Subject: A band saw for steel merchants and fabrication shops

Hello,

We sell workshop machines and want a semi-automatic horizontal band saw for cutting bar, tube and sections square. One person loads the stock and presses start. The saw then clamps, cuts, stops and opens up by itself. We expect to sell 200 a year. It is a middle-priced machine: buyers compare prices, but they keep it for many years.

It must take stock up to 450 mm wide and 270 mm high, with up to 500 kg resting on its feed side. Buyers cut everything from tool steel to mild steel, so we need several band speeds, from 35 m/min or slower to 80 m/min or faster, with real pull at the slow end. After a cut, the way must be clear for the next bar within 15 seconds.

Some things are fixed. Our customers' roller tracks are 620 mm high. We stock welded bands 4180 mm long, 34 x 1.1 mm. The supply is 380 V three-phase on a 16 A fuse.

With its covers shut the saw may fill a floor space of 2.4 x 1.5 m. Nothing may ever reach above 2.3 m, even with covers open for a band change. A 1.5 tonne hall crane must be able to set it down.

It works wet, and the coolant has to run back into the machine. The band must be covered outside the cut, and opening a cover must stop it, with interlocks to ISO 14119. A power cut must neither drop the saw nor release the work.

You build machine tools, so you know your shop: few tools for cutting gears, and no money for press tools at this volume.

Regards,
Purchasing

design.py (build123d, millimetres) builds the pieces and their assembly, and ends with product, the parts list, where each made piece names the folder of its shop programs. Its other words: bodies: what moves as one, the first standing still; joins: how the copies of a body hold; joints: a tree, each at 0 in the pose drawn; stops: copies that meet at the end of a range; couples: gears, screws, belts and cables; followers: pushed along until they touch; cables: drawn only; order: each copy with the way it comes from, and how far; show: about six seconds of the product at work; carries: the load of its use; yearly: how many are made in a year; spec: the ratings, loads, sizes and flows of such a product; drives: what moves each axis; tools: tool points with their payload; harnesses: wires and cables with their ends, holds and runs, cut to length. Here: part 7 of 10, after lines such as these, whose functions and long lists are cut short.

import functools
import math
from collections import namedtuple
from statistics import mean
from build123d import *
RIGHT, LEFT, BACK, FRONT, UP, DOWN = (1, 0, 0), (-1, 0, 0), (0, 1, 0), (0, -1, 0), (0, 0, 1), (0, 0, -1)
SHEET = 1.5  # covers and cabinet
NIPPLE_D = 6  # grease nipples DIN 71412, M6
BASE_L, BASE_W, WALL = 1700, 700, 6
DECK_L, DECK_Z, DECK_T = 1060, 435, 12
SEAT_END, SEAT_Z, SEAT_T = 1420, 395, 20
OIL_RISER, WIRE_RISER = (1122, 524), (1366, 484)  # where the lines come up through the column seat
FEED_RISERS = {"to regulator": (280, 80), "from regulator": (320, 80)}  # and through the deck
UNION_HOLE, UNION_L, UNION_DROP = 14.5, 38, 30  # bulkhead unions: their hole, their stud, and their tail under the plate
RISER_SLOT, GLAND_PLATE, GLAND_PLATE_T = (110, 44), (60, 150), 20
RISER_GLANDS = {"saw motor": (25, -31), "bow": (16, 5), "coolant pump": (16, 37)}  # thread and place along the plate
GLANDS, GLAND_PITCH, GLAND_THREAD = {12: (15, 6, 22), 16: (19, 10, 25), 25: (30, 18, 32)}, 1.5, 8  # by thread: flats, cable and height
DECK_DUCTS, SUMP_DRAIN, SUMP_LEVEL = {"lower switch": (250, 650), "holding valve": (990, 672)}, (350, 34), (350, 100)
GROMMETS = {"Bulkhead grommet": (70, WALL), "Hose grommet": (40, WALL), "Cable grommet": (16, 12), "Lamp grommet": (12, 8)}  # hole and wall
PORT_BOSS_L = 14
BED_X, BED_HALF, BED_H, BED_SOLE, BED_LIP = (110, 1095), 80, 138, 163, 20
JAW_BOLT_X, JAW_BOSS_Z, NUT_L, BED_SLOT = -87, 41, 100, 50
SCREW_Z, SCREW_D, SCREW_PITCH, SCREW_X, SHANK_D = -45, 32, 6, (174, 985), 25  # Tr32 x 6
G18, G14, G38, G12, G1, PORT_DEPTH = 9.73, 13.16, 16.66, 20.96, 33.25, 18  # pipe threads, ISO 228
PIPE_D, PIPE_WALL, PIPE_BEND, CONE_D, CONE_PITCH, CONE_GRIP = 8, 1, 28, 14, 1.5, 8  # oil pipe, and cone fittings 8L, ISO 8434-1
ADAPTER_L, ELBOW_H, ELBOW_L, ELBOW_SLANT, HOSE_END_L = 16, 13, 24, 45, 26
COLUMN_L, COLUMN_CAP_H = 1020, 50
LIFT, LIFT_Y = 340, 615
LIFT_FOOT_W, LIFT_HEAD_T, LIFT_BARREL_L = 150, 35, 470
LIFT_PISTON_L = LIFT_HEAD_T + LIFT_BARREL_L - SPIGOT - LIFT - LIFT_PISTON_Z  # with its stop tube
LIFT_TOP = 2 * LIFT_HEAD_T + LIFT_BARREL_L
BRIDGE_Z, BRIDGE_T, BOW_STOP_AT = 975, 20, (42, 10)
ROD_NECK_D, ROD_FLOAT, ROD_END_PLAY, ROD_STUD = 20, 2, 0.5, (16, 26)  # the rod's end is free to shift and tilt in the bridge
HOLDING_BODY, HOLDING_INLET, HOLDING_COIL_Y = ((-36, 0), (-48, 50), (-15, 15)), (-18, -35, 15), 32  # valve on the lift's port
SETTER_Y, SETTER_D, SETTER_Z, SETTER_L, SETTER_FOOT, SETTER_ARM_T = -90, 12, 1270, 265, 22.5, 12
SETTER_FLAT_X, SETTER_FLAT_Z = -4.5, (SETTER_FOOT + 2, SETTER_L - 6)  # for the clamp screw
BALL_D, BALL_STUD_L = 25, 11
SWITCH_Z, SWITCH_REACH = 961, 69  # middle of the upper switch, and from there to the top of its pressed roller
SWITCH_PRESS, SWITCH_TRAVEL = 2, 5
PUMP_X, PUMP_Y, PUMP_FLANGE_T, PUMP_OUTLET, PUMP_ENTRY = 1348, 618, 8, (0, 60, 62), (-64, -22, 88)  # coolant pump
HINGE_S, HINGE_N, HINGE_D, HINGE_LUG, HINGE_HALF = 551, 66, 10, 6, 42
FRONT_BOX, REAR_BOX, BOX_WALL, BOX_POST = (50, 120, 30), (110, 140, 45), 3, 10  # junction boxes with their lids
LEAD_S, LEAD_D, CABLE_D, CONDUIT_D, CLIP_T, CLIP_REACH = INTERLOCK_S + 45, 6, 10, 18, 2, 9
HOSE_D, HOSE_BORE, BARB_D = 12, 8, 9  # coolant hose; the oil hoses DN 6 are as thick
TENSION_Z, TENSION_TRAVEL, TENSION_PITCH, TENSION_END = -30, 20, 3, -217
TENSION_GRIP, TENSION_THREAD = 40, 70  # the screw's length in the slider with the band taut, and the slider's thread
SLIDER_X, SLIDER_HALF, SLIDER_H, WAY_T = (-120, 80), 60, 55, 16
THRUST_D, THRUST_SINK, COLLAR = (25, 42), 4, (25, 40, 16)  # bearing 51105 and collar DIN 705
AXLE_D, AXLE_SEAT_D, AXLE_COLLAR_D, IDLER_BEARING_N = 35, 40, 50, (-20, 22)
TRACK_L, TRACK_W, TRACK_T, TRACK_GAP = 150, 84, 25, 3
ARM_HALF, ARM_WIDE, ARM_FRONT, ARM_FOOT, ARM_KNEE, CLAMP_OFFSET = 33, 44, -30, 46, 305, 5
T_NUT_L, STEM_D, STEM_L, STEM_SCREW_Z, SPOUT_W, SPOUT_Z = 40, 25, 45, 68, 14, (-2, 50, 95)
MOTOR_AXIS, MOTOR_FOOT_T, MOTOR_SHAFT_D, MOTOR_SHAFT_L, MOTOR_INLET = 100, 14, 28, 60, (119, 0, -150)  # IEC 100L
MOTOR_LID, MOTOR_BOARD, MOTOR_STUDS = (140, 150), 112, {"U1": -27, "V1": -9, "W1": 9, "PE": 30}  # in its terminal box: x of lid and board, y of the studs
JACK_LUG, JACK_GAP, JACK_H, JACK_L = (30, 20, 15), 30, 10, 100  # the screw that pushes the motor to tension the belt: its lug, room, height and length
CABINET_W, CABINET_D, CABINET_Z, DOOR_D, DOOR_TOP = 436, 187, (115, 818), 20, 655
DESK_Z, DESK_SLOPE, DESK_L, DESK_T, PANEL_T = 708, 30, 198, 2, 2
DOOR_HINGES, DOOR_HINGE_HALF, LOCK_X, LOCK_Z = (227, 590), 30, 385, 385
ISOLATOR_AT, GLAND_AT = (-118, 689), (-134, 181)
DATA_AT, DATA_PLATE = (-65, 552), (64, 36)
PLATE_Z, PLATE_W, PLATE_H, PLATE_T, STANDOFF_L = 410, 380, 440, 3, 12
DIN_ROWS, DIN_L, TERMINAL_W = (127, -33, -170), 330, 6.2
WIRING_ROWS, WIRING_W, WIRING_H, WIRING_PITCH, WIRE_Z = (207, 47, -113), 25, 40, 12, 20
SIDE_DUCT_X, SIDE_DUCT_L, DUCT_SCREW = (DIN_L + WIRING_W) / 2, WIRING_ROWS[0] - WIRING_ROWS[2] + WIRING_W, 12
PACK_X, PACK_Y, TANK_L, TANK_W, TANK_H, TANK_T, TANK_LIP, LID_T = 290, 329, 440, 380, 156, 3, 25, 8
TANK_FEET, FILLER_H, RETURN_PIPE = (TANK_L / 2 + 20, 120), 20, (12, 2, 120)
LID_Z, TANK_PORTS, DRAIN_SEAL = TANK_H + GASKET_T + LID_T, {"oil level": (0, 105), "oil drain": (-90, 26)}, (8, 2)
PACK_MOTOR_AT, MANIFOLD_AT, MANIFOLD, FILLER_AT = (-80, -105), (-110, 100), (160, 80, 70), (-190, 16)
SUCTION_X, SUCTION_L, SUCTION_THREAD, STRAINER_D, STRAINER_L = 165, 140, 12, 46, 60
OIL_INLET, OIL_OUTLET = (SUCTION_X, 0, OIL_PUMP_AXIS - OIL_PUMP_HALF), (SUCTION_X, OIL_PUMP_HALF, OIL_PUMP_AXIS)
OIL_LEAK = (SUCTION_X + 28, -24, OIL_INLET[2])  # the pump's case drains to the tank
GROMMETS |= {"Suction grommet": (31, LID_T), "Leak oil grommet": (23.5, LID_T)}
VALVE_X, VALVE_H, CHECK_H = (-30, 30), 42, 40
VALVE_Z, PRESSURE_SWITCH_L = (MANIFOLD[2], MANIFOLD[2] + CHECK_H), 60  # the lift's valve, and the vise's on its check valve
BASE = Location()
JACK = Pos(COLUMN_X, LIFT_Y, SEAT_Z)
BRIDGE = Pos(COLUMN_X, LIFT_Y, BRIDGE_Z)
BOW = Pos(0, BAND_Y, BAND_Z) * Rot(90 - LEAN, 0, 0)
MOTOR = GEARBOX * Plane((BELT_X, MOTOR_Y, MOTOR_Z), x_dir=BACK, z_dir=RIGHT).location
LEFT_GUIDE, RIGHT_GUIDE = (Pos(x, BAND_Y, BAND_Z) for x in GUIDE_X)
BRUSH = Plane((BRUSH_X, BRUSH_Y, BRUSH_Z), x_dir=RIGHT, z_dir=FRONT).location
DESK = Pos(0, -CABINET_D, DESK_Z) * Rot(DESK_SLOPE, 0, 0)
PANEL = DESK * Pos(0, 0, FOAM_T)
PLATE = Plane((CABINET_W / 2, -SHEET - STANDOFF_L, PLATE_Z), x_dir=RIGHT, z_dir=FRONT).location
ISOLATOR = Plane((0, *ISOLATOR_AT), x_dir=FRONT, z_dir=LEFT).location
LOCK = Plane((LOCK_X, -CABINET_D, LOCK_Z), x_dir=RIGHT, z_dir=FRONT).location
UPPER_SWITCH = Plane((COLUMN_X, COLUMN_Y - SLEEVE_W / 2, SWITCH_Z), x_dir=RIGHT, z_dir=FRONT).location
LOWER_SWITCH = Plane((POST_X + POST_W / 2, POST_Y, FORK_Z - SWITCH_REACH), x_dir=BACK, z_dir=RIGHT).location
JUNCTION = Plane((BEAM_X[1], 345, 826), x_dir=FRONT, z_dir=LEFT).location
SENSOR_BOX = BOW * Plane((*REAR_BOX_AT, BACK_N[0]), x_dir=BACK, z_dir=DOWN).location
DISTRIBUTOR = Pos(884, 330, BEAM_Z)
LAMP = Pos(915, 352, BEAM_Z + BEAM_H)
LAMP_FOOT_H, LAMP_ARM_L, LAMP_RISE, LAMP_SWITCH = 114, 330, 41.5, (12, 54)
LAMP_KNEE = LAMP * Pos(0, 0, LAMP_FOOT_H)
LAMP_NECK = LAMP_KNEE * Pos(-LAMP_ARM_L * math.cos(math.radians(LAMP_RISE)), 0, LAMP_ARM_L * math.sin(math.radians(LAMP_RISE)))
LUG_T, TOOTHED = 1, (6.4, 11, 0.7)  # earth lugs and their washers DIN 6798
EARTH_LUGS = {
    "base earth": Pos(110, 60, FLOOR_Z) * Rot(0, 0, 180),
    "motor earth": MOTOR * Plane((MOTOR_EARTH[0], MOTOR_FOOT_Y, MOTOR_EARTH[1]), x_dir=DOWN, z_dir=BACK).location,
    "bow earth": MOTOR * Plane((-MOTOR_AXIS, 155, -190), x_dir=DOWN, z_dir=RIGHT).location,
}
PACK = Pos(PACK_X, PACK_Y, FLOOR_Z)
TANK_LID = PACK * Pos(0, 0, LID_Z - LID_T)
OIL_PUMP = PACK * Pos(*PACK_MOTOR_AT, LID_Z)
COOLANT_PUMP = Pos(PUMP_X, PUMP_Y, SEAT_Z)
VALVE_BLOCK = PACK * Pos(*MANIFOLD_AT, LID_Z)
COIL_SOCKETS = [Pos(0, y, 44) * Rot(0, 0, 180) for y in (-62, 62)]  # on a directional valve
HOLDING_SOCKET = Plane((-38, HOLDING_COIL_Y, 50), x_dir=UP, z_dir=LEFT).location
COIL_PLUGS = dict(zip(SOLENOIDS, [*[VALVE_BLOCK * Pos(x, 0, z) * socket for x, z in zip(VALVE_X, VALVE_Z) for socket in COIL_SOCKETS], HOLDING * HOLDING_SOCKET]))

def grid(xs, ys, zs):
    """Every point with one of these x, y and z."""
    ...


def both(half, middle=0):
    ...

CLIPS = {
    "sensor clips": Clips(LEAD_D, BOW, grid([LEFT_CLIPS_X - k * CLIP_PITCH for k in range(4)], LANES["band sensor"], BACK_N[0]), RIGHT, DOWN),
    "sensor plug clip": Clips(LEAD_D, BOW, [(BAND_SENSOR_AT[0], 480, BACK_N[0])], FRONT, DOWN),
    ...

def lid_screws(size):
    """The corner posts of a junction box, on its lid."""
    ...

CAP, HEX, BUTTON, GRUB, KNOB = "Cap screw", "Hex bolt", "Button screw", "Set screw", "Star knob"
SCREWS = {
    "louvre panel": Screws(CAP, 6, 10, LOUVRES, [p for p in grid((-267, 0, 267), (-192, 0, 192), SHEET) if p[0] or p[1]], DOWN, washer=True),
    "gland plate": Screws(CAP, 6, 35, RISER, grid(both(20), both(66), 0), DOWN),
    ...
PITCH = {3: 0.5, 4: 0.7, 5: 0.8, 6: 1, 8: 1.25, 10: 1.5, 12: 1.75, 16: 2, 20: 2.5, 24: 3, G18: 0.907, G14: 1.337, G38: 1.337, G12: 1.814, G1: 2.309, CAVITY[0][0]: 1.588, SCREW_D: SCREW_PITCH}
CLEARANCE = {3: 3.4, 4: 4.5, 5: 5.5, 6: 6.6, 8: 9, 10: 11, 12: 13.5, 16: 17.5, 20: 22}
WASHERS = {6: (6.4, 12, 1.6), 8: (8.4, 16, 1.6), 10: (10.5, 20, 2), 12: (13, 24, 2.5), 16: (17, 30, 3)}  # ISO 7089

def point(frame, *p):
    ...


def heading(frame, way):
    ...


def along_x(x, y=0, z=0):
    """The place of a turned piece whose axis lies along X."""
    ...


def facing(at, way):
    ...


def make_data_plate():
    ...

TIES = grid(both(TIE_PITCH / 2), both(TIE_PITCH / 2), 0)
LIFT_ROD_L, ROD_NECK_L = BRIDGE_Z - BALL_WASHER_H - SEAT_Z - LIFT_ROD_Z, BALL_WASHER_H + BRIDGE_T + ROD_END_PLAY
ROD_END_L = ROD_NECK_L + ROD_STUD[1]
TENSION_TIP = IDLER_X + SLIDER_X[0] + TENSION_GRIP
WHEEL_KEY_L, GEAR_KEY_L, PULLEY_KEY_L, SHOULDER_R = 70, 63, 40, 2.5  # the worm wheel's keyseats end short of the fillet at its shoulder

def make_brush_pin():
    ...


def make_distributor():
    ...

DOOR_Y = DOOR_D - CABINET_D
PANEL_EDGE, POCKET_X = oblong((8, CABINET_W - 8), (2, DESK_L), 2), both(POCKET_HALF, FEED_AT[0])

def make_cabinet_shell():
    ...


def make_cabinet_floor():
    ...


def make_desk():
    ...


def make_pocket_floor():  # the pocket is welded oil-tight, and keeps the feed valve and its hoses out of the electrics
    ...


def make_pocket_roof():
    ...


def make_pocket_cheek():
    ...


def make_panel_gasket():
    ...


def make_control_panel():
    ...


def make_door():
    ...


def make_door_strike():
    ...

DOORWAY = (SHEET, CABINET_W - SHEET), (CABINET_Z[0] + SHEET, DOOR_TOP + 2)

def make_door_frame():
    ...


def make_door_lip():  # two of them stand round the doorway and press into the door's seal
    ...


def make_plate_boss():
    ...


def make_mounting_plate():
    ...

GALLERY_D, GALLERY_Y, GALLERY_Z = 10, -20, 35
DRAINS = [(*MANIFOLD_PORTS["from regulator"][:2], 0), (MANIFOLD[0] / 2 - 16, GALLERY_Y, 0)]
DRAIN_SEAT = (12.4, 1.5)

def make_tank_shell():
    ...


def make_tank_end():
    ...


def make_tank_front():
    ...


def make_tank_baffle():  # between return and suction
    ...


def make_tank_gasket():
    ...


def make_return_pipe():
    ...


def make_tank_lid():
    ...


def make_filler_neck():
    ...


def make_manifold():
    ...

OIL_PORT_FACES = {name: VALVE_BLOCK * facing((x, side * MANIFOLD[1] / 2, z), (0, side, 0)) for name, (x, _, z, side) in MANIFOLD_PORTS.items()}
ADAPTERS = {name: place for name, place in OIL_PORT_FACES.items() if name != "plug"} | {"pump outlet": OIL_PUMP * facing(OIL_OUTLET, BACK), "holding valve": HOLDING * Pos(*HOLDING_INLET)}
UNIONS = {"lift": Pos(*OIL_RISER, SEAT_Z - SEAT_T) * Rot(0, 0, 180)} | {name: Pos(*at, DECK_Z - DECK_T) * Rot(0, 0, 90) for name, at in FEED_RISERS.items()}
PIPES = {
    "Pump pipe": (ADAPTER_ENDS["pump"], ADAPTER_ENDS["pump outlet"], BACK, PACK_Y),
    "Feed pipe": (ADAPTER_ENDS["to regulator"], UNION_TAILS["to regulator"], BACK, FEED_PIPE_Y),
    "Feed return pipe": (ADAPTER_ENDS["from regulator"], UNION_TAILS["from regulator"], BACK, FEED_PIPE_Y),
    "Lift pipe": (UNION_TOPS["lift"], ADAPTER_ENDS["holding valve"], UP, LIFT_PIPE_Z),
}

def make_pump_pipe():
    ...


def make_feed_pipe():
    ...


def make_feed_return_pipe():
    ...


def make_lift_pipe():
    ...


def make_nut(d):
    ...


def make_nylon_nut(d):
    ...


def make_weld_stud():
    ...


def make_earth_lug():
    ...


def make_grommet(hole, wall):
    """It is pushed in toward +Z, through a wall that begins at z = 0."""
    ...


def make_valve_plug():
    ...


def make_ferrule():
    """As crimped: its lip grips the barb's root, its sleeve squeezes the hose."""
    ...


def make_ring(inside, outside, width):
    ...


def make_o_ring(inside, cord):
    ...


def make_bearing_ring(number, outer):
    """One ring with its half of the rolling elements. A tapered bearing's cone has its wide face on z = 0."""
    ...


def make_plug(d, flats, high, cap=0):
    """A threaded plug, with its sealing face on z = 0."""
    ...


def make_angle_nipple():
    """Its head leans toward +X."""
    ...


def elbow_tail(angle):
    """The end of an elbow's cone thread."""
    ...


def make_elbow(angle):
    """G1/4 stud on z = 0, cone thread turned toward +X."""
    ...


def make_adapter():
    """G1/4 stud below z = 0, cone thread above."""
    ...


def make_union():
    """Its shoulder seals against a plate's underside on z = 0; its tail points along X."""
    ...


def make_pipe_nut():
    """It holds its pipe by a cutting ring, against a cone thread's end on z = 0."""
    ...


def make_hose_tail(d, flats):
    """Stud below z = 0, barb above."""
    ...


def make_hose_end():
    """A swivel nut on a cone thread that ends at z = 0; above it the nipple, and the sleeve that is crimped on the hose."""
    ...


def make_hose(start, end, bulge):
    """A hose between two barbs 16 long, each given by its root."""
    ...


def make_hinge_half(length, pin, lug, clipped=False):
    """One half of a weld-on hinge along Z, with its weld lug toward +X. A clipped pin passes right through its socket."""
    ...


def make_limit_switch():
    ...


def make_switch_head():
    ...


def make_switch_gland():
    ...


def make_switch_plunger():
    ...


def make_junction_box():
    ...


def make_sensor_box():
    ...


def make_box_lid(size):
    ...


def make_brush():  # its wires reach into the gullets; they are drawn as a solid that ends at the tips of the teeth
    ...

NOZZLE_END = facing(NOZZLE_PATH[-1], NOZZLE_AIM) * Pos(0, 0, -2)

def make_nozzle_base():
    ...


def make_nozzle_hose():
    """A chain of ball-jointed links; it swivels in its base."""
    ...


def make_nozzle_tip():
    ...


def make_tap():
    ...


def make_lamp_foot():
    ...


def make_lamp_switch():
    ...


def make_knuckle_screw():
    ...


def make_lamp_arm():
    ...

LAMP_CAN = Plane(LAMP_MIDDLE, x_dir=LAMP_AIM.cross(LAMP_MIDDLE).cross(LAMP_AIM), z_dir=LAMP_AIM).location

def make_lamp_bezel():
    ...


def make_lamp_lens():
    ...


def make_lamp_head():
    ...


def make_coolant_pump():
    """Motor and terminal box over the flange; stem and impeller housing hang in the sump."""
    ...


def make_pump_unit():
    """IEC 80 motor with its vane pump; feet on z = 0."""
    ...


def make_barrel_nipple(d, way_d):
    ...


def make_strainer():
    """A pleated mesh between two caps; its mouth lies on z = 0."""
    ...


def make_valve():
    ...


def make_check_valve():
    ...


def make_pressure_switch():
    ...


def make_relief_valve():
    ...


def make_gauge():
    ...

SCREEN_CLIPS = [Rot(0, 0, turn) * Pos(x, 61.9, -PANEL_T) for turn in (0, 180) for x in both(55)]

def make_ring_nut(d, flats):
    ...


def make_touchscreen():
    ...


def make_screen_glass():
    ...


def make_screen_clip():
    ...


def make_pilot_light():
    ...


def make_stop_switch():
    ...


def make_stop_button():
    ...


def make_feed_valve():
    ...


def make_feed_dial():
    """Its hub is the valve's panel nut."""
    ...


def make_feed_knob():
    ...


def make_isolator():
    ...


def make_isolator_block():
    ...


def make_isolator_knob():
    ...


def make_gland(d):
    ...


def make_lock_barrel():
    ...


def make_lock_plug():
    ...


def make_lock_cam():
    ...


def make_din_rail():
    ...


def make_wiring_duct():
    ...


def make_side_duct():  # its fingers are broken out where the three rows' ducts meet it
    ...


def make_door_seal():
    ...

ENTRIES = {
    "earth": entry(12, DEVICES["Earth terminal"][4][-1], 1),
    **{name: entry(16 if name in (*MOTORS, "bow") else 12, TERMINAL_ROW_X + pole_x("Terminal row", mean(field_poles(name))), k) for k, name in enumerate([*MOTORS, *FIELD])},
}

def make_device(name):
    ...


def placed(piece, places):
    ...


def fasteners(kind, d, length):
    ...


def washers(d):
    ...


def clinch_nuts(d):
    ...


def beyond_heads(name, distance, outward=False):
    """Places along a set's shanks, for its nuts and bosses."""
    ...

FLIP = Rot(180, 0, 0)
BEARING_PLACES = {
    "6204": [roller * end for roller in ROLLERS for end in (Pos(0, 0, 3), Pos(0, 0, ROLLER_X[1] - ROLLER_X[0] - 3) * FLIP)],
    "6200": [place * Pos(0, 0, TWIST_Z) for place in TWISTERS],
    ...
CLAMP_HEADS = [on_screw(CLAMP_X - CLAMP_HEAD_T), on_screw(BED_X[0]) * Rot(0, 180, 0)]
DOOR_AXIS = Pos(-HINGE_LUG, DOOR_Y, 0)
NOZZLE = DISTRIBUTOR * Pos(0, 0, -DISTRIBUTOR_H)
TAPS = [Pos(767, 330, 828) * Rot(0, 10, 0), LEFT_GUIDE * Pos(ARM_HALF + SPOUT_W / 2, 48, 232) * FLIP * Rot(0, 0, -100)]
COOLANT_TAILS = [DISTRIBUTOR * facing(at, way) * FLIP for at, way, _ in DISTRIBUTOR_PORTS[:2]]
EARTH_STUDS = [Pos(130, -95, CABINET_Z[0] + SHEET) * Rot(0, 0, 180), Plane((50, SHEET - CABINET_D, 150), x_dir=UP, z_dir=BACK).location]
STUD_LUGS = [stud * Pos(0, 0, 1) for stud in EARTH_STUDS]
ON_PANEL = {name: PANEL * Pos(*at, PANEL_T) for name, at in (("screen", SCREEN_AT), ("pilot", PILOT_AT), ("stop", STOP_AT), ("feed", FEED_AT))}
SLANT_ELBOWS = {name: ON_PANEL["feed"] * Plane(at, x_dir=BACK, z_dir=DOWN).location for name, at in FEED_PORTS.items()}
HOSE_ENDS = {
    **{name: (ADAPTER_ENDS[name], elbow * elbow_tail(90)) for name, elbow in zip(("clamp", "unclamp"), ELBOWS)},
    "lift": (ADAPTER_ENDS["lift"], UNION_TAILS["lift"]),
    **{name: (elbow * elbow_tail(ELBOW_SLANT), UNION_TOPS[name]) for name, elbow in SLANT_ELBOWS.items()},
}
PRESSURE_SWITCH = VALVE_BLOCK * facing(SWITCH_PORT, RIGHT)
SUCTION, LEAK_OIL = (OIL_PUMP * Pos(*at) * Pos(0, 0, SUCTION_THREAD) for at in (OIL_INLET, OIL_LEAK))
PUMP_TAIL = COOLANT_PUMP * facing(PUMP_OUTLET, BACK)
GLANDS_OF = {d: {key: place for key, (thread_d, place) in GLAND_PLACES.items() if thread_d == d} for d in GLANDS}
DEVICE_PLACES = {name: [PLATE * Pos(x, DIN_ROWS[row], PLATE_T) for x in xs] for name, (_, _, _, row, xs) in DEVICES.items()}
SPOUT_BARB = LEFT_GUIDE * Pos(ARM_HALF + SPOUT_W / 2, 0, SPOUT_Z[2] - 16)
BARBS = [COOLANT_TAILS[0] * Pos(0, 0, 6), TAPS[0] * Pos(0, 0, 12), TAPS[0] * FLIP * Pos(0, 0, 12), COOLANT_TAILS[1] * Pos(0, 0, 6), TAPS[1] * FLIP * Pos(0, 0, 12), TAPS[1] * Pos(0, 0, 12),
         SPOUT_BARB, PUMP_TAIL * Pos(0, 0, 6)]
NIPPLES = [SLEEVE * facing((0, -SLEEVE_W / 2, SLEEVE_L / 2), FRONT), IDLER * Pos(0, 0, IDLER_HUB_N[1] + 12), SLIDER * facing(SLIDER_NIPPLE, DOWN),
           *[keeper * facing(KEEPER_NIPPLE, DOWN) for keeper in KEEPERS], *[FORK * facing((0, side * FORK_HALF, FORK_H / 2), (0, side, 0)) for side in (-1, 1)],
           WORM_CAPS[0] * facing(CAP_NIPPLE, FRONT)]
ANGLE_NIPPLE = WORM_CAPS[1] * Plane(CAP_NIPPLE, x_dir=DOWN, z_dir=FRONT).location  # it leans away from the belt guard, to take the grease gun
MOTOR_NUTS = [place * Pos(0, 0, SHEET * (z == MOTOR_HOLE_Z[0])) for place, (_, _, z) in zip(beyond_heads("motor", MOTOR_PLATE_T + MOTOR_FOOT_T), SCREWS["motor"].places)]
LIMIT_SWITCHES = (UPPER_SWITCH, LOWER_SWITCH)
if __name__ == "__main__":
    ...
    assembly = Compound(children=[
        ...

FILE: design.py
        BRUSH * make_brush_pin(),  # Brush pin
        BRUSH * make_brush(),  # Brush
        DISTRIBUTOR * make_distributor(),  # Distributor
        NOZZLE * make_nozzle_base(),  # Nozzle base
        NOZZLE * make_nozzle_hose(),  # Nozzle hose
        NOZZLE * NOZZLE_END * make_nozzle_tip(),  # Nozzle tip
        *placed(make_hose_tail(G18, 14), COOLANT_TAILS),  # Coolant hose tail
        TAPS[0] * Pos(0, 0, 12) * make_hose(TAPS[0] * Pos(0, 0, 12), COOLANT_TAILS[0] * Pos(0, 0, 6), 48),  # Inlet hose
        TAPS[1] * Pos(0, 0, 12) * make_hose(TAPS[1] * Pos(0, 0, 12), SPOUT_BARB, 40),  # Spout hose
        *placed(make_tap(), TAPS),  # Coolant tap
        *placed(make_ferrule(), BARBS),  # Hose ferrule
        COOLANT_PUMP * make_coolant_pump(),  # Coolant pump
        PUMP_TAIL * make_hose_tail(G38, 22),  # Pump hose tail
        *placed(make_limit_switch(), LIMIT_SWITCHES),  # Limit switch
        *placed(make_switch_head(), LIMIT_SWITCHES),  # Switch head
        *placed(make_switch_gland(), [place * facing((0, -33, 16), FRONT) for place in LIMIT_SWITCHES]),  # Switch gland
        *placed(make_switch_plunger(), [UPPER_SWITCH, LOWER_SWITCH * Pos(0, -SWITCH_PRESS, 0)]),  # Switch plunger
        JUNCTION * make_junction_box(),  # Junction box
        JUNCTION * make_box_lid(FRONT_BOX),  # Junction box lid
        SENSOR_BOX * make_sensor_box(),  # Rear junction box
        SENSOR_BOX * make_box_lid(REAR_BOX),  # Rear junction box lid
        *placed(make_plug(NIPPLE_D, 7, 3, 8), NIPPLES),  # Grease nipple
        ANGLE_NIPPLE * make_angle_nipple(),  # Angle grease nipple
        LAMP * make_lamp_foot(),  # Lamp foot
        LAMP * along_x(LAMP_SWITCH[0], 0, LAMP_SWITCH[1]) * make_lamp_switch(),  # Lamp switch
        *placed(make_knuckle_screw(), [place * facing((0, -22, 0), FRONT) for place in (LAMP_KNEE, LAMP_NECK)]),  # Knuckle screw
        LAMP_KNEE * Rot(0, LAMP_RISE - 90, 0) * make_lamp_arm(),  # Lamp arm
        LAMP_NECK * make_lamp_head(),  # Lamp head
        LAMP_NECK * LAMP_CAN * make_lamp_bezel(),  # Lamp bezel
        LAMP_NECK * LAMP_CAN * make_lamp_lens(),  # Lamp lens
        BASE * make_cabinet_shell(),  # Cabinet shell
        Plane((0, *DATA_AT), x_dir=FRONT, z_dir=LEFT).location * make_data_plate(),  # Data plate
        Pos(0, 0, CABINET_Z[0]) * make_cabinet_floor(),  # Cabinet floor
        BASE * make_desk(),  # Desk
        BASE * make_pocket_floor(),  # Pocket floor
        BASE * make_pocket_roof(),  # Pocket roof
        *placed(make_pocket_cheek(), [Pos(x, 0, 0) for x in (POCKET_X[0] - SHEET, POCKET_X[1])]),  # Pocket cheek
        DESK * make_panel_gasket(),  # Panel gasket
        PANEL * make_control_panel(),  # Control panel
        BASE * make_door(),  # Door
        Pos(CABINET_W - SHEET, DOOR_Y, LOCK_Z) * make_door_strike(),  # Door strike
        BASE * make_door_frame(),  # Door frame
        *placed(make_door_lip(), [Pos(CABINET_W / 2, DOOR_Y, sum(DOORWAY[1]) / 2) * Rot(0, turn, 0) for turn in (0, 180)]),  # Door lip
        BASE * make_door_seal(),  # Door seal
        *placed(make_hinge_half(DOOR_HINGE_HALF, True, (0, 4)), [DOOR_AXIS * Pos(0, 0, z) for z in DOOR_HINGES]),  # Door hinge pin
        *placed(make_hinge_half(DOOR_HINGE_HALF, False, (-4, 0)), [DOOR_AXIS * Pos(0, 0, z) for z in DOOR_HINGES]),  # Door hinge socket
        LOCK * make_lock_barrel(),  # Lock barrel
        LOCK * make_lock_plug(),  # Lock plug
        LOCK * make_lock_cam(),  # Lock cam
        LOCK * Pos(0, 0, -SHEET) * FLIP * make_ring_nut(19, 24),  # Barrel nut
        *placed(make_plate_boss(), beyond_heads("mounting plate", PLATE_T)),  # Plate boss
        *placed(make_weld_stud(), EARTH_STUDS),  # Earth stud
        *placed(make_nut(6), [lug * Pos(0, 0, LUG_T + TOOTHED[2]) for lug in STUD_LUGS]),  # Nut M6
        *placed(make_earth_lug(), [*EARTH_LUGS.values(), *STUD_LUGS]),  # Earth lug
        *placed(make_ring(*TOOTHED), [lug * Pos(0, 0, LUG_T) for lug in (*EARTH_LUGS.values(), *STUD_LUGS)]),  # Toothed washer
        PLATE * make_mounting_plate(),  # Mounting plate
        *placed(make_din_rail(), [PLATE * Pos(0, y, PLATE_T) for y in DIN_ROWS]),  # DIN rail
        *placed(make_wiring_duct(), [PLATE * Pos(0, y, PLATE_T) for y in WIRING_ROWS]),  # Wiring duct
        *placed(make_side_duct(), [PLATE * Pos(side * SIDE_DUCT_X, WIRING_ROWS[1], PLATE_T) * Rot(0, 0, 90 * side) for side in (-1, 1)]),  # Side duct
        *placed(make_device("Breaker"), DEVICE_PLACES["Breaker"]),  # Breaker
        *placed(make_device("Motor protector"), DEVICE_PLACES["Motor protector"]),  # Motor protector
        *placed(make_device("Power supply"), DEVICE_PLACES["Power supply"]),  # Power supply
        *placed(make_device("Contactor"), DEVICE_PLACES["Contactor"]),  # Contactor
        *placed(make_device("Safety contactor"), DEVICE_PLACES["Safety contactor"]),  # Safety contactor
        *placed(make_device("Safety relay"), DEVICE_PLACES["Safety relay"]),  # Safety relay
        *placed(make_device("Controller"), DEVICE_PLACES["Controller"]),  # Controller
        *placed(make_device("Terminal row"), DEVICE_PLACES["Terminal row"]),  # Terminal row
        *placed(make_device("Earth terminal"), DEVICE_PLACES["Earth terminal"]),  # Earth terminal
        *placed(make_device("Fuse terminals"), DEVICE_PLACES["Fuse terminals"]),  # Fuse terminals
        ON_PANEL["screen"] * make_touchscreen(),  # Touchscreen
        ON_PANEL["screen"] * make_screen_glass(),  # Screen glass
        *placed(make_screen_clip(), [ON_PANEL["screen"] * place for place in SCREEN_CLIPS]),  # Screen clip
        *placed(make_ring_nut(22, 27), [place * Pos(0, 0, -t) * FLIP for place, t in ((ON_PANEL["pilot"], PANEL_T), (ON_PANEL["stop"], PANEL_T), (ISOLATOR, SHEET))]),  # Ring nut
        ON_PANEL["pilot"] * make_pilot_light(),  # Pilot light
        ON_PANEL["stop"] * make_stop_switch(),  # Stop switch
        ON_PANEL["stop"] * make_ring(22.3, 46, 1.5),  # Stop legend
        ON_PANEL["stop"] * make_stop_button(),  # Stop button
        ON_PANEL["feed"] * make_feed_valve(),  # Feed valve
        ON_PANEL["feed"] * make_feed_dial(),  # Feed dial
        ON_PANEL["feed"] * make_feed_knob(),  # Feed knob
        ISOLATOR * make_isolator(),  # Isolator
        ISOLATOR * make_isolator_block(),  # Isolator block
        ISOLATOR * make_isolator_knob(),  # Isolator knob
        *placed(make_gland(16), GLANDS_OF[16].values()),  # Cable gland
        *placed(make_gland(12), GLANDS_OF[12].values()),  # Lead gland
        facing((SHEET, *GLAND_AT), RIGHT) * make_ring_nut(16, 22),  # Gland nut
        *placed(make_gland(25), GLANDS_OF[25].values()),  # Conduit gland
        PACK * make_tank_shell(),  # Tank shell
        PACK * make_tank_end(),  # Tank end
        PACK * Rot(0, 0, 180) * make_tank_front(),  # Tank front
        PACK * Pos(0, 0, TANK_T) * make_tank_baffle(),  # Tank baffle
        PACK * Pos(0, 0, TANK_H) * make_tank_gasket(),  # Tank gasket
        TANK_LID * make_tank_lid(),  # Tank lid
        *placed(make_return_pipe(), [VALVE_BLOCK * facing((x, y, -LID_T), DOWN) for x, y, _ in DRAINS]),  # Return pipe
        *placed(make_o_ring(*DRAIN_SEAL), [VALVE_BLOCK * Pos(x, y, DRAIN_SEAT[1] / 2) for x, y, _ in DRAINS]),  # Drain seal
        OIL_PUMP * make_pump_unit(),  # Oil pump
        SUCTION * make_barrel_nipple(G12, 15),  # Suction pipe
        SUCTION * Pos(0, 0, SUCTION_THREAD - SUCTION_L) * make_strainer(),  # Suction strainer
        OIL_PUMP * facing((SUCTION_X, 0, 0), DOWN) * make_grommet(*GROMMETS["Suction grommet"]),  # Suction grommet
        LEAK_OIL * make_barrel_nipple(G14, 8),  # Leak oil pipe
        OIL_PUMP * facing((*OIL_LEAK[:2], 0), DOWN) * make_grommet(*GROMMETS["Leak oil grommet"]),  # Leak oil grommet
        PACK * Pos(*FILLER_AT, LID_Z) * make_filler_neck(),  # Filler neck
        PACK * Pos(*FILLER_AT, LID_Z + FILLER_H) * make_plug(G1, 46, 8, 40),  # Filler cap
        VALVE_BLOCK * make_manifold(),  # Manifold
        VALVE_BLOCK * Pos(VALVE_X[0], 0, VALVE_Z[0]) * make_valve(),  # Lift valve
        VALVE_BLOCK * Pos(VALVE_X[1], 0, MANIFOLD[2]) * make_check_valve(),  # Check valve
        VALVE_BLOCK * Pos(VALVE_X[1], 0, VALVE_Z[1]) * make_valve(),  # Solenoid valve
        *placed(make_valve_plug(), COIL_PLUGS.values()),  # Valve plug
        PRESSURE_SWITCH * make_pressure_switch(),  # Pressure switch
        VALVE_BLOCK * facing((-MANIFOLD[0] / 2, GALLERY_Y, GALLERY_Z), LEFT) * make_gauge(),  # Pressure gauge
        VALVE_BLOCK * facing((MANIFOLD[0] / 2, GALLERY_Y, GALLERY_Z), RIGHT) * make_relief_valve(),  # Relief valve
        *placed(make_adapter(), ADAPTERS.values()),  # Port adapter
        *placed(make_elbow(ELBOW_SLANT), SLANT_ELBOWS.values()),  # Slant elbow
        *placed(make_union(), UNIONS.values()),  # Bulkhead union
        *placed(make_ring_nut(CONE_D, 19), [Pos(*OIL_RISER, SEAT_Z), *[Pos(*at, DECK_Z) for at in FEED_RISERS.values()]]),  # Union nut
        PIPES["Pump pipe"][0] * make_pump_pipe(),  # Pump pipe
        PIPES["Feed pipe"][0] * make_feed_pipe(),  # Feed pipe
        PIPES["Feed return pipe"][0] * make_feed_return_pipe(),  # Feed return pipe
        PIPES["Lift pipe"][0] * make_lift_pipe(),  # Lift pipe
        *placed(make_pipe_nut(), [end for pipe in PIPES.values() for end in pipe[:2]]),  # Pipe nut
        *placed(make_hose_end(), [end for ends in HOSE_ENDS.values() for end in ends]),  # Oil hose end
        OIL_PORT_FACES["plug"] * make_plug(G14, 19, 6),  # Manifold plug
        *placed(make_bearing_ring("6204", False), BEARING_PLACES["6204"]),  # Bearing 6204 inner
        *placed(make_bearing_ring("6204", True), BEARING_PLACES["6204"]),  # Bearing 6204 outer
        *placed(make_bearing_ring("6200", False), BEARING_PLACES["6200"]),  # Bearing 6200 inner
        *placed(make_bearing_ring("6200", True), BEARING_PLACES["6200"]),  # Bearing 6200 outer
        *placed(make_bearing_ring("30207", False), BEARING_PLACES["30207"]),  # Bearing 30207 inner
        *placed(make_bearing_ring("30207", True), BEARING_PLACES["30207"]),  # Bearing 30207 outer
        *placed(make_bearing_ring("30208", False), BEARING_PLACES["30208"]),  # Bearing 30208 inner
        *placed(make_bearing_ring("30208", True), BEARING_PLACES["30208"]),  # Bearing 30208 outer
        *placed(make_bearing_ring("30210", False), BEARING_PLACES["30210"]),  # Bearing 30210 inner
        *placed(make_bearing_ring("30210", True), BEARING_PLACES["30210"]),  # Bearing 30210 outer
        *placed(make_bearing_ring("30212", False), BEARING_PLACES["30212"]),  # Bearing 30212 inner
        *placed(make_bearing_ring("30212", True), BEARING_PLACES["30212"]),  # Bearing 30212 outer
        *placed(make_nut(8), beyond_heads("belt jack", JACK_L - JACK_GAP - JACK_LUG[2], outward=True)),  # Nut M8
        *placed(make_nut(10), [guide * facing((0, ARM_FRONT, STEM_SCREW_Z), FRONT) for guide in (LEFT_GUIDE, RIGHT_GUIDE)]),  # Nut M10
        *placed(make_nylon_nut(10), [*MOTOR_NUTS, BRUSH * Pos(0, 0, -3) * FLIP]),  # Lock nut M10
        *placed(make_nut(12), [end * Pos(*p) for end in (CLAMP_HEADS[0] * FLIP, JACK * Pos(0, 0, LIFT_TOP)) for p in TIES] + beyond_heads("tracking push", 45 - TRACK_GAP - TRACK_T, outward=True)),  # Nut M12
        BRIDGE * Pos(*BOW_STOP_AT, BRIDGE_T) * make_nut(16),  # Nut M16

        BRIDGE * Pos(0, 0, BRIDGE_T + ROD_END_PLAY + WASHERS[16][2]) * make_nylon_nut(16),  # Lock nut M16
        *clinch_nuts(4),  # Clinch nut M4
        *clinch_nuts(6),  # Clinch nut M6
        *washers(6),  # Washer M6
        *washers(8),  # Washer M8
        *washers(10),  # Washer M10
        *washers(12),  # Washer M12
        *washers(16),  # Washer M16
        *fasteners(BUTTON, 4, 8),  # Button screw M4x8
        *fasteners(BUTTON, 4, 10),  # Button screw M4x10
        *fasteners(BUTTON, 5, 12),  # Button screw M5x12
        *fasteners(BUTTON, 6, 10),  # Button screw M6x10
        *fasteners(BUTTON, 8, 20),  # Button screw M8x20
        *fasteners(CAP, 3, 30),  # Cap screw M3x30
        *fasteners(CAP, 4, 16),  # Cap screw M4x16
        *fasteners(CAP, 5, 12),  # Cap screw M5x12
        *fasteners(CAP, 5, 16),  # Cap screw M5x16
        *fasteners(CAP, 5, 40),  # Cap screw M5x40
        *fasteners(CAP, 5, 50),  # Cap screw M5x50
        *fasteners(CAP, 5, 90),  # Cap screw M5x90
        *fasteners(CAP, 6, 10),  # Cap screw M6x10
        *fasteners(CAP, 6, 16),  # Cap screw M6x16
        *fasteners(CAP, 6, 20),  # Cap screw M6x20
        *fasteners(CAP, 6, 25),  # Cap screw M6x25
        *fasteners(CAP, 6, 35),  # Cap screw M6x35
        *fasteners(CAP, 6, 40),  # Cap screw M6x40
        *fasteners(CAP, 8, 20),  # Cap screw M8x20
        *fasteners(CAP, 8, 25),  # Cap screw M8x25
        *fasteners(CAP, 8, 30),  # Cap screw M8x30
        *fasteners(CAP, 10, 30),  # Cap screw M10x30
        *fasteners(CAP, 10, 45),  # Cap screw M10x45
        *fasteners(CAP, 12, 35),  # Cap screw M12x35
        *fasteners(CAP, 12, 45),  # Cap screw M12x45
        *fasteners(CAP, 12, 55),  # Cap screw M12x55
        *fasteners(CAP, 12, 80),  # Cap screw M12x80
        *fasteners(CAP, 16, 40),  # Cap screw M16x40
        *fasteners(CAP, 16, 45),  # Cap screw M16x45
        *fasteners(CAP, 20, 60),  # Cap screw M20x60
        *fasteners(HEX, 6, 10),  # Hex bolt M6x10
        *fasteners(HEX, 8, 16),  # Hex bolt M8x16
        *fasteners(HEX, 8, 20),  # Hex bolt M8x20
        *fasteners(HEX, 8, JACK_L),  # Hex bolt M8x100
        *fasteners(HEX, 10, 30),  # Hex bolt M10x30
        *fasteners(HEX, 10, 45),  # Hex bolt M10x45
        *fasteners(HEX, 12, 35),  # Hex bolt M12x35
        *fasteners(HEX, 12, 40),  # Hex bolt M12x40
        *fasteners(HEX, 16, 40),  # Hex bolt M16x40
        *fasteners(HEX, 16, 45),  # Hex bolt M16x45
        *fasteners(HEX, 16, 80),  # Hex bolt M16x80
        *fasteners(HEX, 16, 85),  # Hex bolt M16x85
        *fasteners(GRUB, 5, 12),  # Set screw M5x12
        *fasteners(GRUB, 8, 10),  # Set screw M8x10
        *fasteners(GRUB, 8, 16),  # Set screw M8x16
        *fasteners(GRUB, 10, 30),  # Set screw M10x30
        *fasteners(GRUB, 12, 45),  # Set screw M12x45
        *fasteners(KNOB, 6, 16),  # Star knob M6x16
    ])


# ---------------------------------------------------------------- Product


def copies(*names):
    """Names of copies: "Pin" is Pin-1, ("Pin", 2, 4) is Pin-2 to Pin-4."""
    out = []
    for name in names:
        if isinstance(name, tuple):
            out += [f"{name[0]}-{k}" for k in range(name[1], name[-1] + 1)]
        elif isinstance(name, list):
            out += name
        else:
            out.append(name if name.startswith("@") else f"{name}-1")
    return out


def screws(*names):
    """Names of the copies in these sets of screws."""
    out, count = [], {}
    for name, s in SCREWS.items():
        before = count.get(s[:3], 0)
        count[s[:3]] = before + len(s.places)
        if name in names:
            out += copies((f"{s.kind} M{s.d}x{s.length}", before + 1, count[s[:3]]))
    return out


def going_with(piece, field, *names):
    """Names of the washers or nuts that go with these sets of screws."""
    out, count = [], dict.fromkeys(CLEARANCE, 0)
    for name, s in SCREWS.items():
        if getattr(s, field):
            out += copies((f"{piece} M{s.d}", count[s.d] + 1, count[s.d] + len(s.places))) * (name in names)
            count[s.d] += len(s.places)
    return out


washers_of = functools.partial(going_with, "Washer", "washer")
clinch_nuts_of = functools.partial(going_with, "Clinch nut", "clinch")


def glands(wall, *cables):
    """Names of the glands in a wall: those of these cables, or all."""
    return [f"{kind} gland-{k}" for d, kind in ((12, "Lead"), (16, "Cable"), (25, "Conduit")) for k, key in enumerate(GLANDS_OF[d], 1) if key[0] == wall and (key[1] in cables or not cables)]


def clips_of(*names):
    """Names of the copies in these sets of clips."""
    kinds = {LEAD_D: "Lead", HOSE_D: "Hose"}
    return [f"{kind} clip-{k}" for d, kind in kinds.items() for k, name in enumerate([name for name, c in CLIPS.items() if c.d == d for _ in c.places], 1) if name in names]


def inner(number, *which):
    return (f"Bearing {number} inner", *which)


def outer(number, *which):
    return (f"Bearing {number} outer", *which)


def bearing(number, k):
    return copies(inner(number, k), outer(number, k))


def first(*names):
    return {"put": copies(*names)}


def put(way, travel, *names, **more):
    return {"put": copies(*names), "from": way, "travel": travel, **more}


def fasten(*names):
    s = SCREWS[names[0]]
    return put(heading(s.frame, [-v for v in s.way]), s.length + 2, screws(*names))


def fasten_on_washers(name):
    step = fasten(name)
    return put(step["from"], 10, washers_of(name)), step


def group(name, *steps):
    return {"group": name, "steps": list(steps)}


def clinched(sheet, *names):
    """A sheet with the clinch nuts for these sets of screws, built aside."""
    s = SCREWS[names[0]]
    return group(sheet.lower(), first(sheet), put(heading(s.frame, s.way), 10, clinch_nuts_of(*names)))


def joined(how, name, *others):
    return [[copies(name)[0], other, how] for other in copies(*others)]


def paired(how, these, those):
    return [[a, b, how] for a, b in zip(copies(these), copies(those))]


def made(material, finish, *names, **more):
    return {name: {"folder": name.lower().replace(" ", "_").replace("-", "_"), "material": material, "finish": finish, **more} for name in names}


def bought(what, finish, material, *names, **more):
    return {name: {"bought": what, "finish": finish, "material": material, **more} for name in names}


def thread(male, d, pitch, start, end):
    start, end = (p if isinstance(p, tuple) else (0, 0, p) for p in (start, end))
    return {"male": male, "d": d, "pitch": pitch, "from": start, "to": end}


def tapped(d, pitch, at, way, depth):
    return thread(False, d, pitch, at, tuple(Vector(at) + Vector(way) * depth))


def cone_thread(end):
    return thread(True, CONE_D, CONE_PITCH, *[point(end, 0, 0, z) for z in (0, -CONE_GRIP - 2)])


def box_threads(entries, size):
    return [tapped(d, GLAND_PITCH, at, way, -GLAND_THREAD) for d, at, way in entries.values()] + [tapped(4, PITCH[4], (x, y, z - BOX_WALL), DOWN, 10) for x, y, z in lid_screws(size)]


def coil_threads(*sockets):
    return [tapped(3, PITCH[3], point(place, 0, 0, 0), heading(place, DOWN), 8) for place in sockets]


def joint(kind, name, on, frame, way=UP, at=(0, 0, 0), **more):
    """Each joint moves the body of its own name."""
    return {"name": name, "type": kind, "on": on, "moves": name, "at": point(frame, *at), "axis": heading(frame, way), **more}


def stop(name, at, *between):
    return {"joint": name, "at": at, "between": copies(*between)}


BLACK, WHITE, RED, GREY = "#232327 paint", "#e4e7ea paint", "#8e1f2a paint", "#55585e paint"
BRIGHT, DARK, ZINC, BRONZE = "steel", "blackened steel", "zinc steel", "bronze"
S235, DC01, C45, IRON = "mild steel S235", "steel DC01", "steel C45", "cast iron"
OUT, IN, UPHILL = heading(BOW, UP), heading(BOW, DOWN), heading(BOW, BACK)
OVER_DESK, UNDER_DESK = heading(DESK, UP), heading(DESK, DOWN)
SWUNG_OPEN = {"at": point(BOW, 0, HINGE_S, HINGE_N), "axis": LEFT, "angle": 150}
STANDARDS = {CAP: "ISO4762", HEX: "ISO4017", BUTTON: "ISO7380", GRUB: "ISO4026"}
PLATED = [SCREWS[name][:3] for name in ("panel", "name plate", "rail", "upper switch", "lamp")]
VISE_TURN = 360 / SCREW_PITCH
OIL_BAR = 22
SETTER_ARM_Z = SEAT_Z + COLUMN_L + COLUMN_CAP_H - SETTER_Z
SETTER_DROP = SETTER_FLAT_Z[1] - SETTER_ARM_Z - (SETTER_ARM_T + SCREWS["setting rod"].d) / 2
FULL_HEIGHT = SETTER_Z - SWITCH_Z - SWITCH_REACH - LIFT  # the setting for the whole lift

PIECES = {
    **made(S235, BLACK, "Sump floor", "Sling lug", "Loop stand"),
    **made(S235, BLACK, "Front wall", threads=[tapped(d, GLAND_PITCH, at, BACK, WALL) for d, at in ENTRIES.values()]),
    **made(S235, WHITE, "Loop arm"),
    **made(S235, ZINC, *PIPES),
    **made(S235, BLACK, "Base floor", "Rear wall", "Left wall", "Right wall", "Bulkhead", "Sump baffle", "Deck rib", "Column seat", "Seat rib", "Bed pad", "Foot", "Front flare", "Rear flare", "End flare",
           "Front gusset", "Rear gusset", "Screen ledge", "Roller cheek", "Post", "Post foot", "Tank shell", "Tank end", "Tank front", "Tank baffle", "Tank lid", "Return pipe", "Belt guard post", "Door strike", "Plate boss"),
    **made(S235, BLACK, "Deck", threads=[tapped(12, GLAND_PITCH, (*at, DECK_Z), DOWN, DECK_T) for at in DECK_DUCTS.values()]),
    **made(S235, BLACK, "Gland plate", threads=[thread(False, d, GLAND_PITCH, *grid(0, y, (0, -GLAND_PLATE_T))) for d, y in RISER_GLANDS.values()]),
    **made(DC01, BLACK, "Chip screen", "Louvre panel", "Cabinet shell", "Cabinet floor", "Desk", "Door", "Door frame", "Door lip", "Belt guard back", "Belt guard rim", "Belt guard lid",
           "Motor shield", "Hatch", "Pocket floor", "Pocket roof", "Pocket cheek"),
    **made(S235, WHITE, "Back plate", "Top channel", "Channel cap", "Left rim", "Right rim", "Beam", "Band trough", "Idler cheek", "Column cheek", "Drive cheek", "Inner wall", "Idler wall", "Fork arm",
           "Idler rib", "Seat stop", "Drive gusset", "Fork", "Wiper plate", "Motor plate", "Jack lug", "Brush bracket", "Latch stud", "Gearbox pad", "Slide pad", "Rail pad", "Channel strip"),
    **made(S235, WHITE, "Lift bridge", threads=[thread(False, 16, PITCH[16], *grid(*BOW_STOP_AT, (BRIDGE_T, 0)))]),
    **made(DC01, WHITE, "Left cover", "Middle cover", "Right cover", "Cover outer side", "Cover inner side", "Cover corner", "Switch striker", "Middle striker", "Gap cover"),
    **made(DC01, RED, "Left band guard", "Fixed band guard", "Right band guard"),
    **made(DC01, BRIGHT, "Sleeve shim"),
    **made(IRON, WHITE, "Vise bed", threads=[thread(False, 12, PITCH[12], *grid((BED_X[0], BED_X[0] + 25), y, SCREW_Z + z)) for y, z, _ in TIES]),
    **made(IRON, WHITE, "Table", "Pedestal", "Sleeve", "Left arm", "Right arm", "Gear case", "Gear cover"),
    **made("ductile iron", WHITE, "Moving jaw", "Fixed jaw"),
    **made("ductile iron", DARK, "Clamp cylinder head", "Lift cylinder head"),
    **made("ductile iron", BRIGHT, "Worm wheel hub"),
    **made(IRON, GREY, "Drive wheel", "Idler wheel", "Worm pulley", "Motor pulley"),
    **made(C45, GREY, "Hub plate", "Idler cap"),
    **made(C45, "chrome", "Column", "Column cap", "Clamp piston"),
    **made(C45, "chrome", "Setting rod", threads=[thread(True, 8, PITCH[8], SETTER_FOOT - 2.5, SETTER_FOOT - BALL_STUD_L)]),
    **made(C45, BRIGHT, "Rail", "Roller axle", "Gear spacer", "Idler spacer", "Eccentric pin"),
    **made("alloy steel 42CrMo4", BRIGHT, "Output shaft"),  # quenched and tempered bar
    **made(C45, DARK, "Jaw plate", "Feed roller", "Clamp cylinder barrel", "Lift cylinder barrel", "Setting arm", "Keeper strip",
           "Tension seat", "Tracking plate", "Blind cap", "Open cap", "Pulley washer", "T-nut", "Guide head", "Pad plate", "Distributor", "Manifold"),
    **made(C45, DARK, "Lift cylinder foot", threads=[thread(False, 12, PITCH[12], *grid(x, y, (LIFT_HEAD_T, LIFT_HEAD_T - 24))) for x, y, _ in TIES]
           + [thread(False, G14, PITCH[G14], *grid(0, (-LIFT_FOOT_W / 2, 13 - LIFT_FOOT_W / 2), LIFT_HEAD_T / 2))]),
    **made(C45, DARK, "Brush pin", threads=[thread(True, 10, 1.5, -3, -17)]),
    **made(C45, BRIGHT, "Idler axle", threads=[thread(True, AXLE_D, 1.5, 40, 53)]),
    **made(C45, BRIGHT, "Vise screw", threads=[thread(True, SCREW_D, SCREW_PITCH, SCREW_X[0] + 26, SCREW_X[1])]),
    **made("bronze CuSn12", BRONZE, "Jaw nut", threads=[thread(False, SCREW_D, SCREW_PITCH, *grid(both(NUT_L / 2), 0, SCREW_Z))]),
    **made(C45, "chrome", "Lift rod", threads=[thread(True, 24, 3, -6, -38), thread(True, ROD_STUD[0], PITCH[ROD_STUD[0]], LIFT_ROD_L + ROD_NECK_L + 2, LIFT_ROD_L + ROD_END_L)]),
    **made(IRON, BRIGHT, "Lift piston", threads=[thread(False, 24, 3, LIFT_PISTON_L, LIFT_PISTON_L - 44)]),
    **made(C45, DARK, "Tension screw", threads=[thread(True, 24, TENSION_PITCH, TENSION_TIP - 100, TENSION_TIP)]),
    **made("ductile iron", WHITE, "Tension slider", threads=[thread(False, 24, TENSION_PITCH, *grid((SLIDER_X[0], SLIDER_X[0] + TENSION_THREAD), 0, TENSION_Z))]),
    **made(S235, BLACK, "Filler neck", threads=[thread(False, G1, PITCH[G1], 0, FILLER_H)]),
    **made(S235, BLACK, "Port boss", threads=[thread(False, G38, PITCH[G38], 0, PORT_BOSS_L)]),
    **made("rubber NBR", "black rubber", "Tank gasket", "Riser gasket"),
    **made("foam", "black rubber", "Panel gasket"),  # closed-cell nitrile sponge
    **made("card", "card", "Cover gasket", "Cap gasket"),  # oil-proof gasket paper
    **made("case-hardening steel 16MnCr5", BRIGHT, "Worm"),
    **made("bronze CuSn12", BRONZE, "Worm wheel", "Column bush", "Thrust washer", "Wear pad"),
    **made("aluminium 5052-H32", "aluminium", "Control panel", "Name plate", "Rating plate", "Data plate"),
    **made("aluminium 6061-T6", "aluminium", "Spout"),
    **made("galvanised steel DX51D", ZINC, "Mounting plate"),
    **bought("bimetal band saw blade M42, 4180 x 34 x 1.1, 3 teeth an inch", "#77747a paint", "spring steel", "Saw band"),  # its teeth are drawn without their set
    **bought("cogged narrow V-belt XPA 1140", "black rubber", "rubber", "V-belt"),
    **bought("motor IEC 100L B3, 380 V 3 kW 1420 rpm", GREY, IRON, "Saw motor", grams=33700, threads=[*[tapped(4, PITCH[4], (MOTOR_LID[0], y, z), LEFT, 12) for _, y, z in SCREWS["motor lid"].places],
             thread(False, 25, 1.5, MOTOR_INLET, (*MOTOR_INLET[:2], MOTOR_INLET[2] + 10)),
             thread(False, 6, PITCH[6], *[point(MOTOR.inverse() * EARTH_LUGS["motor earth"], 0, 0, z) for z in (0, -12)])]),
    **bought("motor IEC 100L B3, 380 V 3 kW 1420 rpm", BRIGHT, C45, "Saw motor shaft", threads=[thread(False, 10, 1.5, MOTOR_SHAFT_L, MOTOR_SHAFT_L - 28)]),
    **bought("terminal box lid with gasket, supplied with the saw motor", GREY, "aluminium A380", "Terminal box lid", grams=300),
    **bought("pressure-compensated variable vane pump 9 l/min, set to 22 bar, on motor IEC 80, 380 V 750 W, with M12 power socket, S-coded", GREY, IRON, "Oil pump", grams=18500,
             threads=[tapped(G12, PITCH[G12], OIL_INLET, UP, 15), tapped(G14, PITCH[G14], OIL_OUTLET, FRONT, 13), tapped(G14, PITCH[G14], OIL_LEAK, UP, 15)]),
    **bought("barrel nipple G1/2 x 140", DARK, S235, "Suction pipe", threads=[thread(True, G12, PITCH[G12], 0, -15), thread(True, G12, PITCH[G12], -SUCTION_L, 15 - SUCTION_L)]),
    **bought("barrel nipple G1/4 x 140", DARK, S235, "Leak oil pipe", threads=[thread(True, G14, PITCH[G14], 0, -15)]),
    **bought("suction strainer G1/2, 125 um", ZINC, S235, "Suction strainer", grams=120, threads=[thread(False, G12, PITCH[G12], 0, -15)]),
    **bought("hose tail G3/8 x 9", "brass", "brass C360", "Pump hose tail", threads=[thread(True, G38, PITCH[G38], 0, -8)]),
    **bought("immersion coolant pump 380 V 45 W, 350 deep, with M12 power socket, S-coded", BLACK, IRON, "Coolant pump", grams=4500,
             threads=[tapped(G38, PITCH[G38], PUMP_OUTLET, FRONT, 12)]),
    **bought("solenoid directional valve 4/3 NG6, A and B to tank at rest, 24 V 30 W", GREY, IRON, "Solenoid valve", grams=1850, threads=coil_threads(*COIL_SOCKETS)),
    **bought("solenoid directional valve 4/3 NG6, all ports shut at rest, 24 V 30 W", GREY, IRON, "Lift valve", grams=1850, threads=coil_threads(*COIL_SOCKETS)),
    **bought("pilot check sandwich valve NG6", DARK, IRON, "Check valve", grams=900),
    **bought("solenoid seat valve 2/2 on a banjo bolt G1/4, shut without current, 24 V 18 W", ZINC, C45, "Holding valve", grams=1050,
             threads=[thread(True, G14, PITCH[G14], (0, 0, 0), (11, 0, 0)), tapped(G14, PITCH[G14], HOLDING_INLET, DOWN, 13), *coil_threads(HOLDING_SOCKET)]),
    **bought("valve plug EN 175301-803 form A, IP67, with suppressor diode, screw terminals and gland", "black plastic", "PA6", "Valve plug", grams=25),
    **bought("pressure switch G1/4, set to 20 bar, 24 V, with M12 socket", ZINC, C45, "Pressure switch", grams=120, threads=[thread(True, G14, PITCH[G14], 0, -10)]),
    **bought("relief valve cartridge 08, 25 bar", ZINC, C45, "Relief valve", threads=[thread(True, 19.05, 1.588, 0, -10)]),
    **bought("pressure gauge 63, 40 bar, G1/4", "chrome", "brass C360", "Pressure gauge", grams=200, threads=[thread(True, G14, PITCH[G14], 0, -10)]),
    **bought("filler breather cap G1", "black plastic", "PA6", "Filler cap", threads=[thread(True, G1, PITCH[G1], 0, -10)]),
    **{name: {"bought": f"adjustable {angle} degree stud elbow 8L, G1/4", "finish": ZINC, "material": C45, "threads": [thread(True, G14, PITCH[G14], 0, -11), cone_thread(elbow_tail(angle))]}
       for name, angle in (("Hose elbow", 90), ("Slant elbow", ELBOW_SLANT))},
    **bought("straight stud coupling 8L, G1/4", ZINC, C45, "Port adapter", threads=[thread(True, G14, PITCH[G14], 0, -10), cone_thread(Pos(0, 0, ADAPTER_L))]),
    **bought("bulkhead elbow 8L with bonded seal", ZINC, C45, "Bulkhead union", threads=[thread(True, CONE_D, CONE_PITCH, UNION_L, 2), cone_thread(along_x(ELBOW_L, 0, -UNION_DROP))]),
    **bought("thin nut M14 x 1.5", ZINC, C45, "Union nut", threads=[thread(False, CONE_D, CONE_PITCH, 0, 5)]),
    **bought("coupling nut 8L with cutting ring", ZINC, C45, "Pipe nut", threads=[thread(False, CONE_D, CONE_PITCH, -CONE_GRIP, 0)]),
    **bought("drain cock G3/8 with hose tail", "brass", "brass C360", "Drain cock", threads=[thread(True, G38, PITCH[G38], 0, -10)]),
    **bought("breather plug G1/4", "brass", "brass C360", "Cylinder vent", threads=[thread(True, G14, PITCH[G14], 0, -10)]),
    **bought("filler and breather plug G1/2 with splash baffle", "brass", "brass C360", "Gearbox breather", threads=[thread(True, G12, PITCH[G12], 0, -10)]),
    **bought("oil sight plug G3/8", "brass", "brass C360", "Sight glass", threads=[thread(True, G38, PITCH[G38], 0, -10)]),
    **bought("drain plug G3/8", ZINC, C45, "Drain plug", threads=[thread(True, G38, PITCH[G38], 0, -10)]),
    **bought("grease nipple M6", "brass", "brass C360", "Grease nipple", threads=[thread(True, 6, 1, 0, -6)]),
    **bought("grease nipple DIN 71412 B, M6, 45 degrees", "brass", "brass C360", "Angle grease nipple", threads=[thread(True, 6, 1, 0, -6)]),
    **bought("wiper ring 120 x 130 x 6", "black rubber", "rubber PU", "Wiper"),
    **bought("wiper ring 40 x 50 x 5", "black rubber", "rubber PU", "Rod wiper"),
    **bought("lip seal 60 x 85 x 10", "black rubber", "rubber NBR", "Output seal"),
    **bought("lip seal 35 x 52 x 7", "black rubber", "rubber NBR", "Worm seal"),
    **bought("lip seal 50 x 72 x 5", "black rubber", "rubber NBR", "Idler seal"),
    **bought("shaft collar DIN 705 A 25", DARK, C45, "Tension collar", threads=[thread(False, 8, PITCH[8], *grid((COLLAR[1] / 2, COLLAR[0] / 2), 0, COLLAR[2] / 2))]),
    **bought("spacer sleeve 6.6 x 12 x 30", ZINC, S235, "Guard stay"),
    **bought("eye bolt DIN 580 M10", ZINC, C45, "Eye bolt", threads=[thread(True, 10, PITCH[10], 0, -17)]),
    **bought("spherical washer and seat DIN 6319 C 21 and D 23.2, case hardened", DARK, C45, "Spherical washer", "Spherical seat"),
    "Rod washer": {"bought": "ISO7089 M16", "finish": DARK},
    **bought(f"parallel key DIN 6885 16 x 10 x {WHEEL_KEY_L}", BRIGHT, C45, "Wheel key"),
    **bought(f"parallel key DIN 6885 16 x 10 x {GEAR_KEY_L}", BRIGHT, C45, "Gear key"),
    **bought("parallel key DIN 6885 8 x 7 x 40", BRIGHT, C45, "Pulley key"),
    **bought("nylon-insert bearing lock nut GUK M35 x 1.5", DARK, C45, "Axle nut", threads=[thread(False, AXLE_D, 1.5, 0, 8)]),
